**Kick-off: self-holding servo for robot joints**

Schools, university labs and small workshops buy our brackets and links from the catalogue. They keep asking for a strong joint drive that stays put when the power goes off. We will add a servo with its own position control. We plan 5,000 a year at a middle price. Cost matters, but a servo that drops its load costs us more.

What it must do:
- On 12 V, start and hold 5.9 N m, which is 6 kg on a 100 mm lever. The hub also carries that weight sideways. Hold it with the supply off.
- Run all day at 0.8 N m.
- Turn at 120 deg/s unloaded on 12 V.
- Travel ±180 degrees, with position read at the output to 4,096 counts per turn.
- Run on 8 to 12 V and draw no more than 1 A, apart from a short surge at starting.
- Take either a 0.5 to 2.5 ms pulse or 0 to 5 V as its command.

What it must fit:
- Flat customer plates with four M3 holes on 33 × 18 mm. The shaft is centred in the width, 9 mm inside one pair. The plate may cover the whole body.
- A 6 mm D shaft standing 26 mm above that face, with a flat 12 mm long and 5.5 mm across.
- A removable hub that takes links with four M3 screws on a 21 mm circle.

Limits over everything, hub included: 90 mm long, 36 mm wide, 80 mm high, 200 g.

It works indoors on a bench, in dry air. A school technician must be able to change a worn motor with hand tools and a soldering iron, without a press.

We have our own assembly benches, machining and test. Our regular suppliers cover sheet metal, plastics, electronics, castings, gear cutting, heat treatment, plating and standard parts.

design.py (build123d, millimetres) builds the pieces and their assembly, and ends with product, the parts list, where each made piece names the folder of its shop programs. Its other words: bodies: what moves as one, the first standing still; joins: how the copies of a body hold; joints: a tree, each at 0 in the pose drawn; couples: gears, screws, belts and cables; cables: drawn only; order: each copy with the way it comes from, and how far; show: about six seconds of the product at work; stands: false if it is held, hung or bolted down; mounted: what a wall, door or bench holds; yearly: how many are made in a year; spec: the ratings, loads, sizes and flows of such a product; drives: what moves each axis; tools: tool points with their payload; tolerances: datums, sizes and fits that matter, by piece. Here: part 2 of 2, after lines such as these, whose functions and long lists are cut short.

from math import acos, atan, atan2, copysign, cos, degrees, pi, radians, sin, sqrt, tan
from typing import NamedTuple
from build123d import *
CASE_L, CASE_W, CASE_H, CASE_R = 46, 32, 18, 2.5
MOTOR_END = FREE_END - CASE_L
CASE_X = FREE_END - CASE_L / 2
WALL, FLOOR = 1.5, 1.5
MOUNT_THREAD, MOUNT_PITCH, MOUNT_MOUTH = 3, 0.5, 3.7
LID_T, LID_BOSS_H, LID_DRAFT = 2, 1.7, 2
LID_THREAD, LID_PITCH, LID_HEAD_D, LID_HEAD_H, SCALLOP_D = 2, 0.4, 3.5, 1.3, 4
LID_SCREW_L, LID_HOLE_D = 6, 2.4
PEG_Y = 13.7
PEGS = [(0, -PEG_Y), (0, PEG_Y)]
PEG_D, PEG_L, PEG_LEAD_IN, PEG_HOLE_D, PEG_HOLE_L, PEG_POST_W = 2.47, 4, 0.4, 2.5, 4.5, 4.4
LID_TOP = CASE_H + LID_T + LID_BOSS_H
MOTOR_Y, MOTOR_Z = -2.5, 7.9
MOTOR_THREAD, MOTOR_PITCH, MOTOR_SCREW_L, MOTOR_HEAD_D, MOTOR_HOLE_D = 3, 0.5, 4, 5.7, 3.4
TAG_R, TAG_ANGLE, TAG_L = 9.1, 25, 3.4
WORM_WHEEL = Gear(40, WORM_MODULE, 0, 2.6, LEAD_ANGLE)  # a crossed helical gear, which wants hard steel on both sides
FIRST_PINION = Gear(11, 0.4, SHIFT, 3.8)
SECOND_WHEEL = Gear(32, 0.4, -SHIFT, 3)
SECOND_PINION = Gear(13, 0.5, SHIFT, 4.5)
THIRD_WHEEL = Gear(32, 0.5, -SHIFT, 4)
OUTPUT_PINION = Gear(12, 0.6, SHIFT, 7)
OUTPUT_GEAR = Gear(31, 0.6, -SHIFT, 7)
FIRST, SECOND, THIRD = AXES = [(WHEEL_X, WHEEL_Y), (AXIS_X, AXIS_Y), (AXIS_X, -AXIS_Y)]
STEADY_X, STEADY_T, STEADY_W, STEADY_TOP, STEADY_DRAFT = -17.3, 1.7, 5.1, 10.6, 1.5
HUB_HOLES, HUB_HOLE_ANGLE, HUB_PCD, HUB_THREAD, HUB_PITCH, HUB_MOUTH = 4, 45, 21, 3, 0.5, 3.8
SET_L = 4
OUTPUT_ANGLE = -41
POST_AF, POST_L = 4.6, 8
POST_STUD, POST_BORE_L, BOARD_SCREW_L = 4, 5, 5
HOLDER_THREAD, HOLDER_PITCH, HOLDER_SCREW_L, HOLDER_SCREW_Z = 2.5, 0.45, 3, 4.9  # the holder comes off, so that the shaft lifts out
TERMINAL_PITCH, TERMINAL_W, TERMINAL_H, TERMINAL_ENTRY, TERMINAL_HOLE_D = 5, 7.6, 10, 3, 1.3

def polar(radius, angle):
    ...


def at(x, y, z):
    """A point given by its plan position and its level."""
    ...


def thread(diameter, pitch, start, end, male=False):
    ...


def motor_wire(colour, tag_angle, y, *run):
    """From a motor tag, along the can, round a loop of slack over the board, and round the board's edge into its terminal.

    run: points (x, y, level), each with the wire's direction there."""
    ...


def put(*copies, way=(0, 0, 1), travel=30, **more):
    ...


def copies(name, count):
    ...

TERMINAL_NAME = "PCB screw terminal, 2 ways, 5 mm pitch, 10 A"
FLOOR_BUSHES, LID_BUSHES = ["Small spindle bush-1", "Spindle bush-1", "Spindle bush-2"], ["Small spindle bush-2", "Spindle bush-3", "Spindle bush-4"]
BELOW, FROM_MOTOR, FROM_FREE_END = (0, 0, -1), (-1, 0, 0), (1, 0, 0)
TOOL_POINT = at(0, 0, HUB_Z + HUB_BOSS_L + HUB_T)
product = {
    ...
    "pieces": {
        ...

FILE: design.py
        "Spindle bush": {"bought": "wrapped bush, PTFE and bronze on steel, ISO 3547 3 x 4.5 x 3", "finish": "bronze", "material": "steel", "grams": 0.2},
        "Thrust shim": {"bought": "shim washer DIN 988 6 x 12 x 0.2", "finish": "steel", "material": "spring steel", "grams": 0.13},
        "Encoder magnet": {"bought": "diametrally magnetised neodymium disc magnet N35H 6 x 2.5", "finish": "nickel", "material": "neodymium", "grams": 0.5},
        "Lid screw, thread lock": {"bought": "pan head screw JIS B 1111 M2 x 6", "finish": "nickel", "material": "steel", "grams": 0.2,
                      "threads": [thread(LID_THREAD, LID_PITCH, (0, 0, 0), (0, 0, -LID_SCREW_L), male=True)]},
        "Motor screw, thread lock": {"bought": f"ISO7380 M3x{MOTOR_SCREW_L}"},
        "Board screw, thread lock": {"bought": f"ISO7045 M3x{BOARD_SCREW_L}", "finish": "nickel"},
        "Set screw, thread lock": {"bought": f"ISO4026 M4x{SET_L}", "finish": "blackened steel"},
        "Holder screw, thread lock": {"bought": f"ISO4026 M{HOLDER_THREAD}x{HOLDER_SCREW_L}", "finish": "stainless steel"},
        "Post, thread lock": {"bought": f"brass hexagon standoff M3 x {POST_L} + {POST_STUD}, male and female", "finish": "brass", "material": "brass C360", "grams": 1.1,
                 "threads": [thread(MOUNT_THREAD, MOUNT_PITCH, (0, 0, POST_L), (0, 0, POST_L + POST_STUD), male=True),
                             thread(MOUNT_THREAD, MOUNT_PITCH, (0, 0, 0), (0, 0, POST_BORE_L))]},
        "Supply terminal": {"bought": TERMINAL_NAME, "finish": "#62c072 plastic", "material": "PA6", "grams": 2},
        "Motor terminal": {"bought": TERMINAL_NAME, "finish": "#62c072 plastic", "material": "PA6", "grams": 2},
        "Trimmer": {"bought": "trimmer potentiometer 3362P 10k", "finish": "#1f6fd0 plastic", "material": "PBT-GF30", "grams": 0.5},
        "Bulk capacitor": {"bought": "SMD electrolytic capacitor 220 uF 35 V, 105 C, 8 x 10.2", "finish": "aluminium", "material": "aluminium", "grams": 0.9},
        "Mode switch": {"bought": "SMD DIP switch, 3 ways, 2.54 mm pitch", "finish": "black plastic", "material": "PBT-GF30", "grams": 0.3},
    },
    "bodies": {
        "frame": ["Gear case-1"],
        "output": ["Output shaft-1", "Output gear-1", "Hub-1", "Set screw, thread lock-1", "Magnet holder-1", "Holder screw, thread lock-1",
                   "Encoder magnet-1"],
        "third gear": ["Output pinion-1", "Third wheel-1"],
        "second gear": ["Second pinion-1", "Second wheel-1"],
        "first gear": ["First pinion-1", "Worm wheel-1"],
        "rotor": ["Motor rotor-1", "Worm-1"],
    },
    "joins": [
        *[[part, "Gear case-1", "press"] for part in ("Bush-1", "Tip bush-1", *FLOOR_BUSHES)],
        *[[part, "Lid-1", "press"] for part in ("Lid bush-1", *LID_BUSHES)],
        ["Worm-1", "Motor rotor-1", "press"],
        ["Worm wheel-1", "First pinion-1", "press"],
        ["Second wheel-1", "Second pinion-1", "press"],
        ["Third wheel-1", "Output pinion-1", "press"],
        ["Output gear-1", "Output shaft-1", "press"],
        ["Encoder magnet-1", "Magnet holder-1", "glue"],
        *[[part, "Control board-1", "solder"]
          for part in ("Supply terminal-1", "Motor terminal-1", *copies("Trimmer", 2), "Bulk capacitor-1", "Mode switch-1")],
    ],
    "joints": [
        {"name": "output", "type": "hinge", "on": "frame", "moves": "output", "at": at(0, 0, LID_TOP), "axis": [0, 0, 1], "range": [-180, 180]},
        *[{"name": name, "type": "hinge", "on": "frame", "moves": name, "at": at(*axis, MOTOR_Z), "axis": [0, 0, 1]}
          for name, axis in zip(("first gear", "second gear", "third gear"), AXES)],
        {"name": "rotor", "type": "hinge", "on": "frame", "moves": "rotor", "at": at(MOTOR_END, MOTOR_Y, MOTOR_Z), "axis": [1, 0, 0]},
    ],
    "couples": [  # 740 : 1 in all
        {"follows": "third gear", "drive": "output", "ratio": -OUTPUT_GEAR.teeth / OUTPUT_PINION.teeth, "between": ["Output pinion-1", "Output gear-1"]},
        {"follows": "second gear", "drive": "third gear", "ratio": -THIRD_WHEEL.teeth / SECOND_PINION.teeth, "between": ["Second pinion-1", "Third wheel-1"]},
        {"follows": "first gear", "drive": "second gear", "ratio": -SECOND_WHEEL.teeth / FIRST_PINION.teeth, "between": ["First pinion-1", "Second wheel-1"]},
        {"follows": "rotor", "drive": "first gear", "ratio": -WORM_WHEEL.teeth, "between": ["Worm-1", "Worm wheel-1"]},
    ],
    # On 12 V, with grease at a friction of 0.08, the train is 31 % efficient and gives 1.5 N m for each ampere over the idle 0.25 A.
    # It runs free at 122 deg/s. The rated torque takes 0.8 A, and the lasting limit of 0.9 A gives 1.0 N m. The peak takes 4.1 A and
    # 10 V, of the 4.9 A that the starting boost allows for half a second. The worm holds the same 5.9 N m without current.
    "drives": [{"joint": "output", "by": ["Motor stator-1", "Motor rotor-1"], "rated": 0.8, "peak": 5.9, "speed": 120}],
    "tools": [{"on": "Hub-1", "at": TOOL_POINT, "payload_kg": 6}],
    # Supply: 8 to 12 V (20 V at most), 1 A lasting and 4.9 A in the boost, at the supply terminal, through a resettable fuse and a 5 A
    #   reverse diode, with a surge suppressor and the bulk capacitor behind them. Switching it off is the stop: the worm locks.
    # Motor (1.9 ohm): DRV8874 bridge (6 A peak) on that rail, motor terminal, yellow and blue 22 AWG wires. A divider makes the bridge
    #   chop at 0.9 A, whatever the controller asks: a blocked motor takes 1.5 W, under its rating. One controller pin lifts the limit
    #   to 4.9 A for a start, and floats in reset; if it stuck high, the fuse or the motor's PTC would open within seconds.
    #   Range, position loop and the boost's timing are the controller's firmware
    # 5 V, 100 mA: 78L05, for the signal header. 3.3 V, 25 mA: MCP1700, for the STM32C011 controller, both trimmers, the mode
    #   switch and the MT6701 angle sensor (read to 12 bits), which is on the board and needs no cable.
    #   A small FRAM chip beside the controller keeps the side of the travel while the supply is off.
    # Command: pulse or 0 to 5 V at the four-pin header; its lead is plugged in by the user. No brake, no fan.
    "cables": [  # the loops of slack over the board
        motor_wire("#d9b526", TAG_ANGLE, -TERMINAL_PITCH / 2,
                   ((-64.4, -12, 0), (0, 0, -1)), ((-57, -11, -8), (1, 0.1, 0)), ((-35, -8, -5.5), (1, 0.25, 0.15)),
                   ((-24, -2.5, -3), (1, 0.8, 0)), ((-14, 3, -3), (1, 0, 0)), ((-9, -2, -3.7), (0, -1, -0.15)), ((-14, -7, -4.8), (-1, 0, 0))),
        motor_wire("#3f7fd0", TAG_ANGLE + 180, TERMINAL_PITCH / 2,
                   ((-57, 0, -9), (1, 0, -0.3)), ((-42, 0, -9.2), (1, 0, 0.15)), ((-30, 0, -7.6), (1, 0, 0)),
                   ((-14, 0, -7.6), (1, 0, 0)), ((-9, 5, -7.2), (0, 1, 0.1)), ((-14, 10, -6.6), (-1, 0, 0)), ((-23, 4.5, -5.6), (-1, -0.7, 0.1))),
    ],
    # Journals and teeth are greased (EP grease) as they go in. The motor screws ride in on the driver through the open end, and
    # step aside into their holes. The motor wires are soldered to the tags and clamped in the terminal after the board is on;
    # as cables they have no step here
    "order": [
        put("Gear case-1"),
        put("Bush-1", *FLOOR_BUSHES),
        put("Tip bush-1", way=FROM_MOTOR, travel=18),
        {"group": "motor", "steps": [put("Motor stator-1", "Motor rotor-1"), put("Worm-1", way=FROM_FREE_END, travel=15)]},
        put("@motor", way=FROM_MOTOR, travel=20),
        {"put": ["Motor screw, thread lock-1"], "path": [[4.2, 0, 0], [0, 1.6, 0], [CASE_L, 0, 0]]},
        {"put": ["Motor screw, thread lock-2"], "path": [[4.1, 0, 0], [0, 0, 1.6], [CASE_L, 0, 0]]},
        put("Thrust shim-1"),
        {"group": "first gear", "steps": [put("First pinion-1"), put("Worm wheel-1", way=BELOW, travel=12)]},
        put("@first gear"),
        {"group": "shaft", "steps": [put("Output shaft-1"), put("Output gear-1", way=BELOW, travel=20)]},
        put("@shaft"),
        {"group": "second gear", "steps": [put("Second pinion-1"), put("Second wheel-1", way=BELOW, travel=16)]},
        put("@second gear", travel=50),
        {"group": "third gear", "steps": [put("Output pinion-1"), put("Third wheel-1", travel=10)]},
        put("@third gear", travel=52),
        {"group": "lid", "steps": [put("Lid-1"), put("Lid bush-1", *LID_BUSHES, way=BELOW, travel=25)]},
        put("@lid", travel=50),
        put(*copies("Lid screw, thread lock", 4), travel=35),
        {"group": "magnet", "steps": [put("Magnet holder-1"), put("Encoder magnet-1", way=BELOW, travel=8)]},
        put("@magnet", way=BELOW, travel=10),
        put("Holder screw, thread lock-1", way=(*polar(-1, radians(OUTPUT_ANGLE)), 0), travel=25),
        put(*copies("Post, thread lock", 4), way=BELOW, travel=12),
        {"group": "board", "steps": [put("Control board-1"), put("Bulk capacitor-1", "Mode switch-1", way=BELOW, travel=10),
                                     put("Supply terminal-1", "Motor terminal-1", *copies("Trimmer", 2), way=BELOW, travel=15)]},
        put("@board", way=BELOW, travel=15),
        put(*copies("Board screw, thread lock", 4), way=BELOW, travel=20),
        put("Hub-1", travel=20),
        put("Set screw, thread lock-1", way=(*polar(1, radians(OUTPUT_ANGLE)), 0), travel=20),
    ],
    "show": [{"move": {"output": angle}, "seconds": seconds, "steady": True} for angle, seconds in ((60, 1), (180, 1), (-180, 3), (0, 1.5))],
    "tolerances": {
        "Gear case": {"datums": [[CASE_X, (WALL - CASE_W) / 2, CASE_H], [0, 0, 0], [*PEGS[0], CASE_H - PEG_L / 2]],
                      "features": [{"at": [x, MOTOR_Y, MOTOR_Z], "size": "H7", "position": 0.04} for x in (MOTOR_END + 1, STEADY_X)]},
        "Lid": {"datums": [[CASE_X, (WALL - CASE_W) / 2, 0], [0, 0, LID_T], [PEG_D / 2, -PEG_Y, -PEG_L / 2]]},
    },
    "stands": False,
    "mounted": ["Lid-1"],
    "spec": {"grams": 191,
             "volts": 12, "watts": 12, "size": [82, None, None], "mates": [["Lid-1", "M3"], ["Hub-1", f"PCD {HUB_PCD}"]],
             "loads": [{"joint": "output", "newton_metres": 5.9}]},  # 60 kg cm, starting and held
}
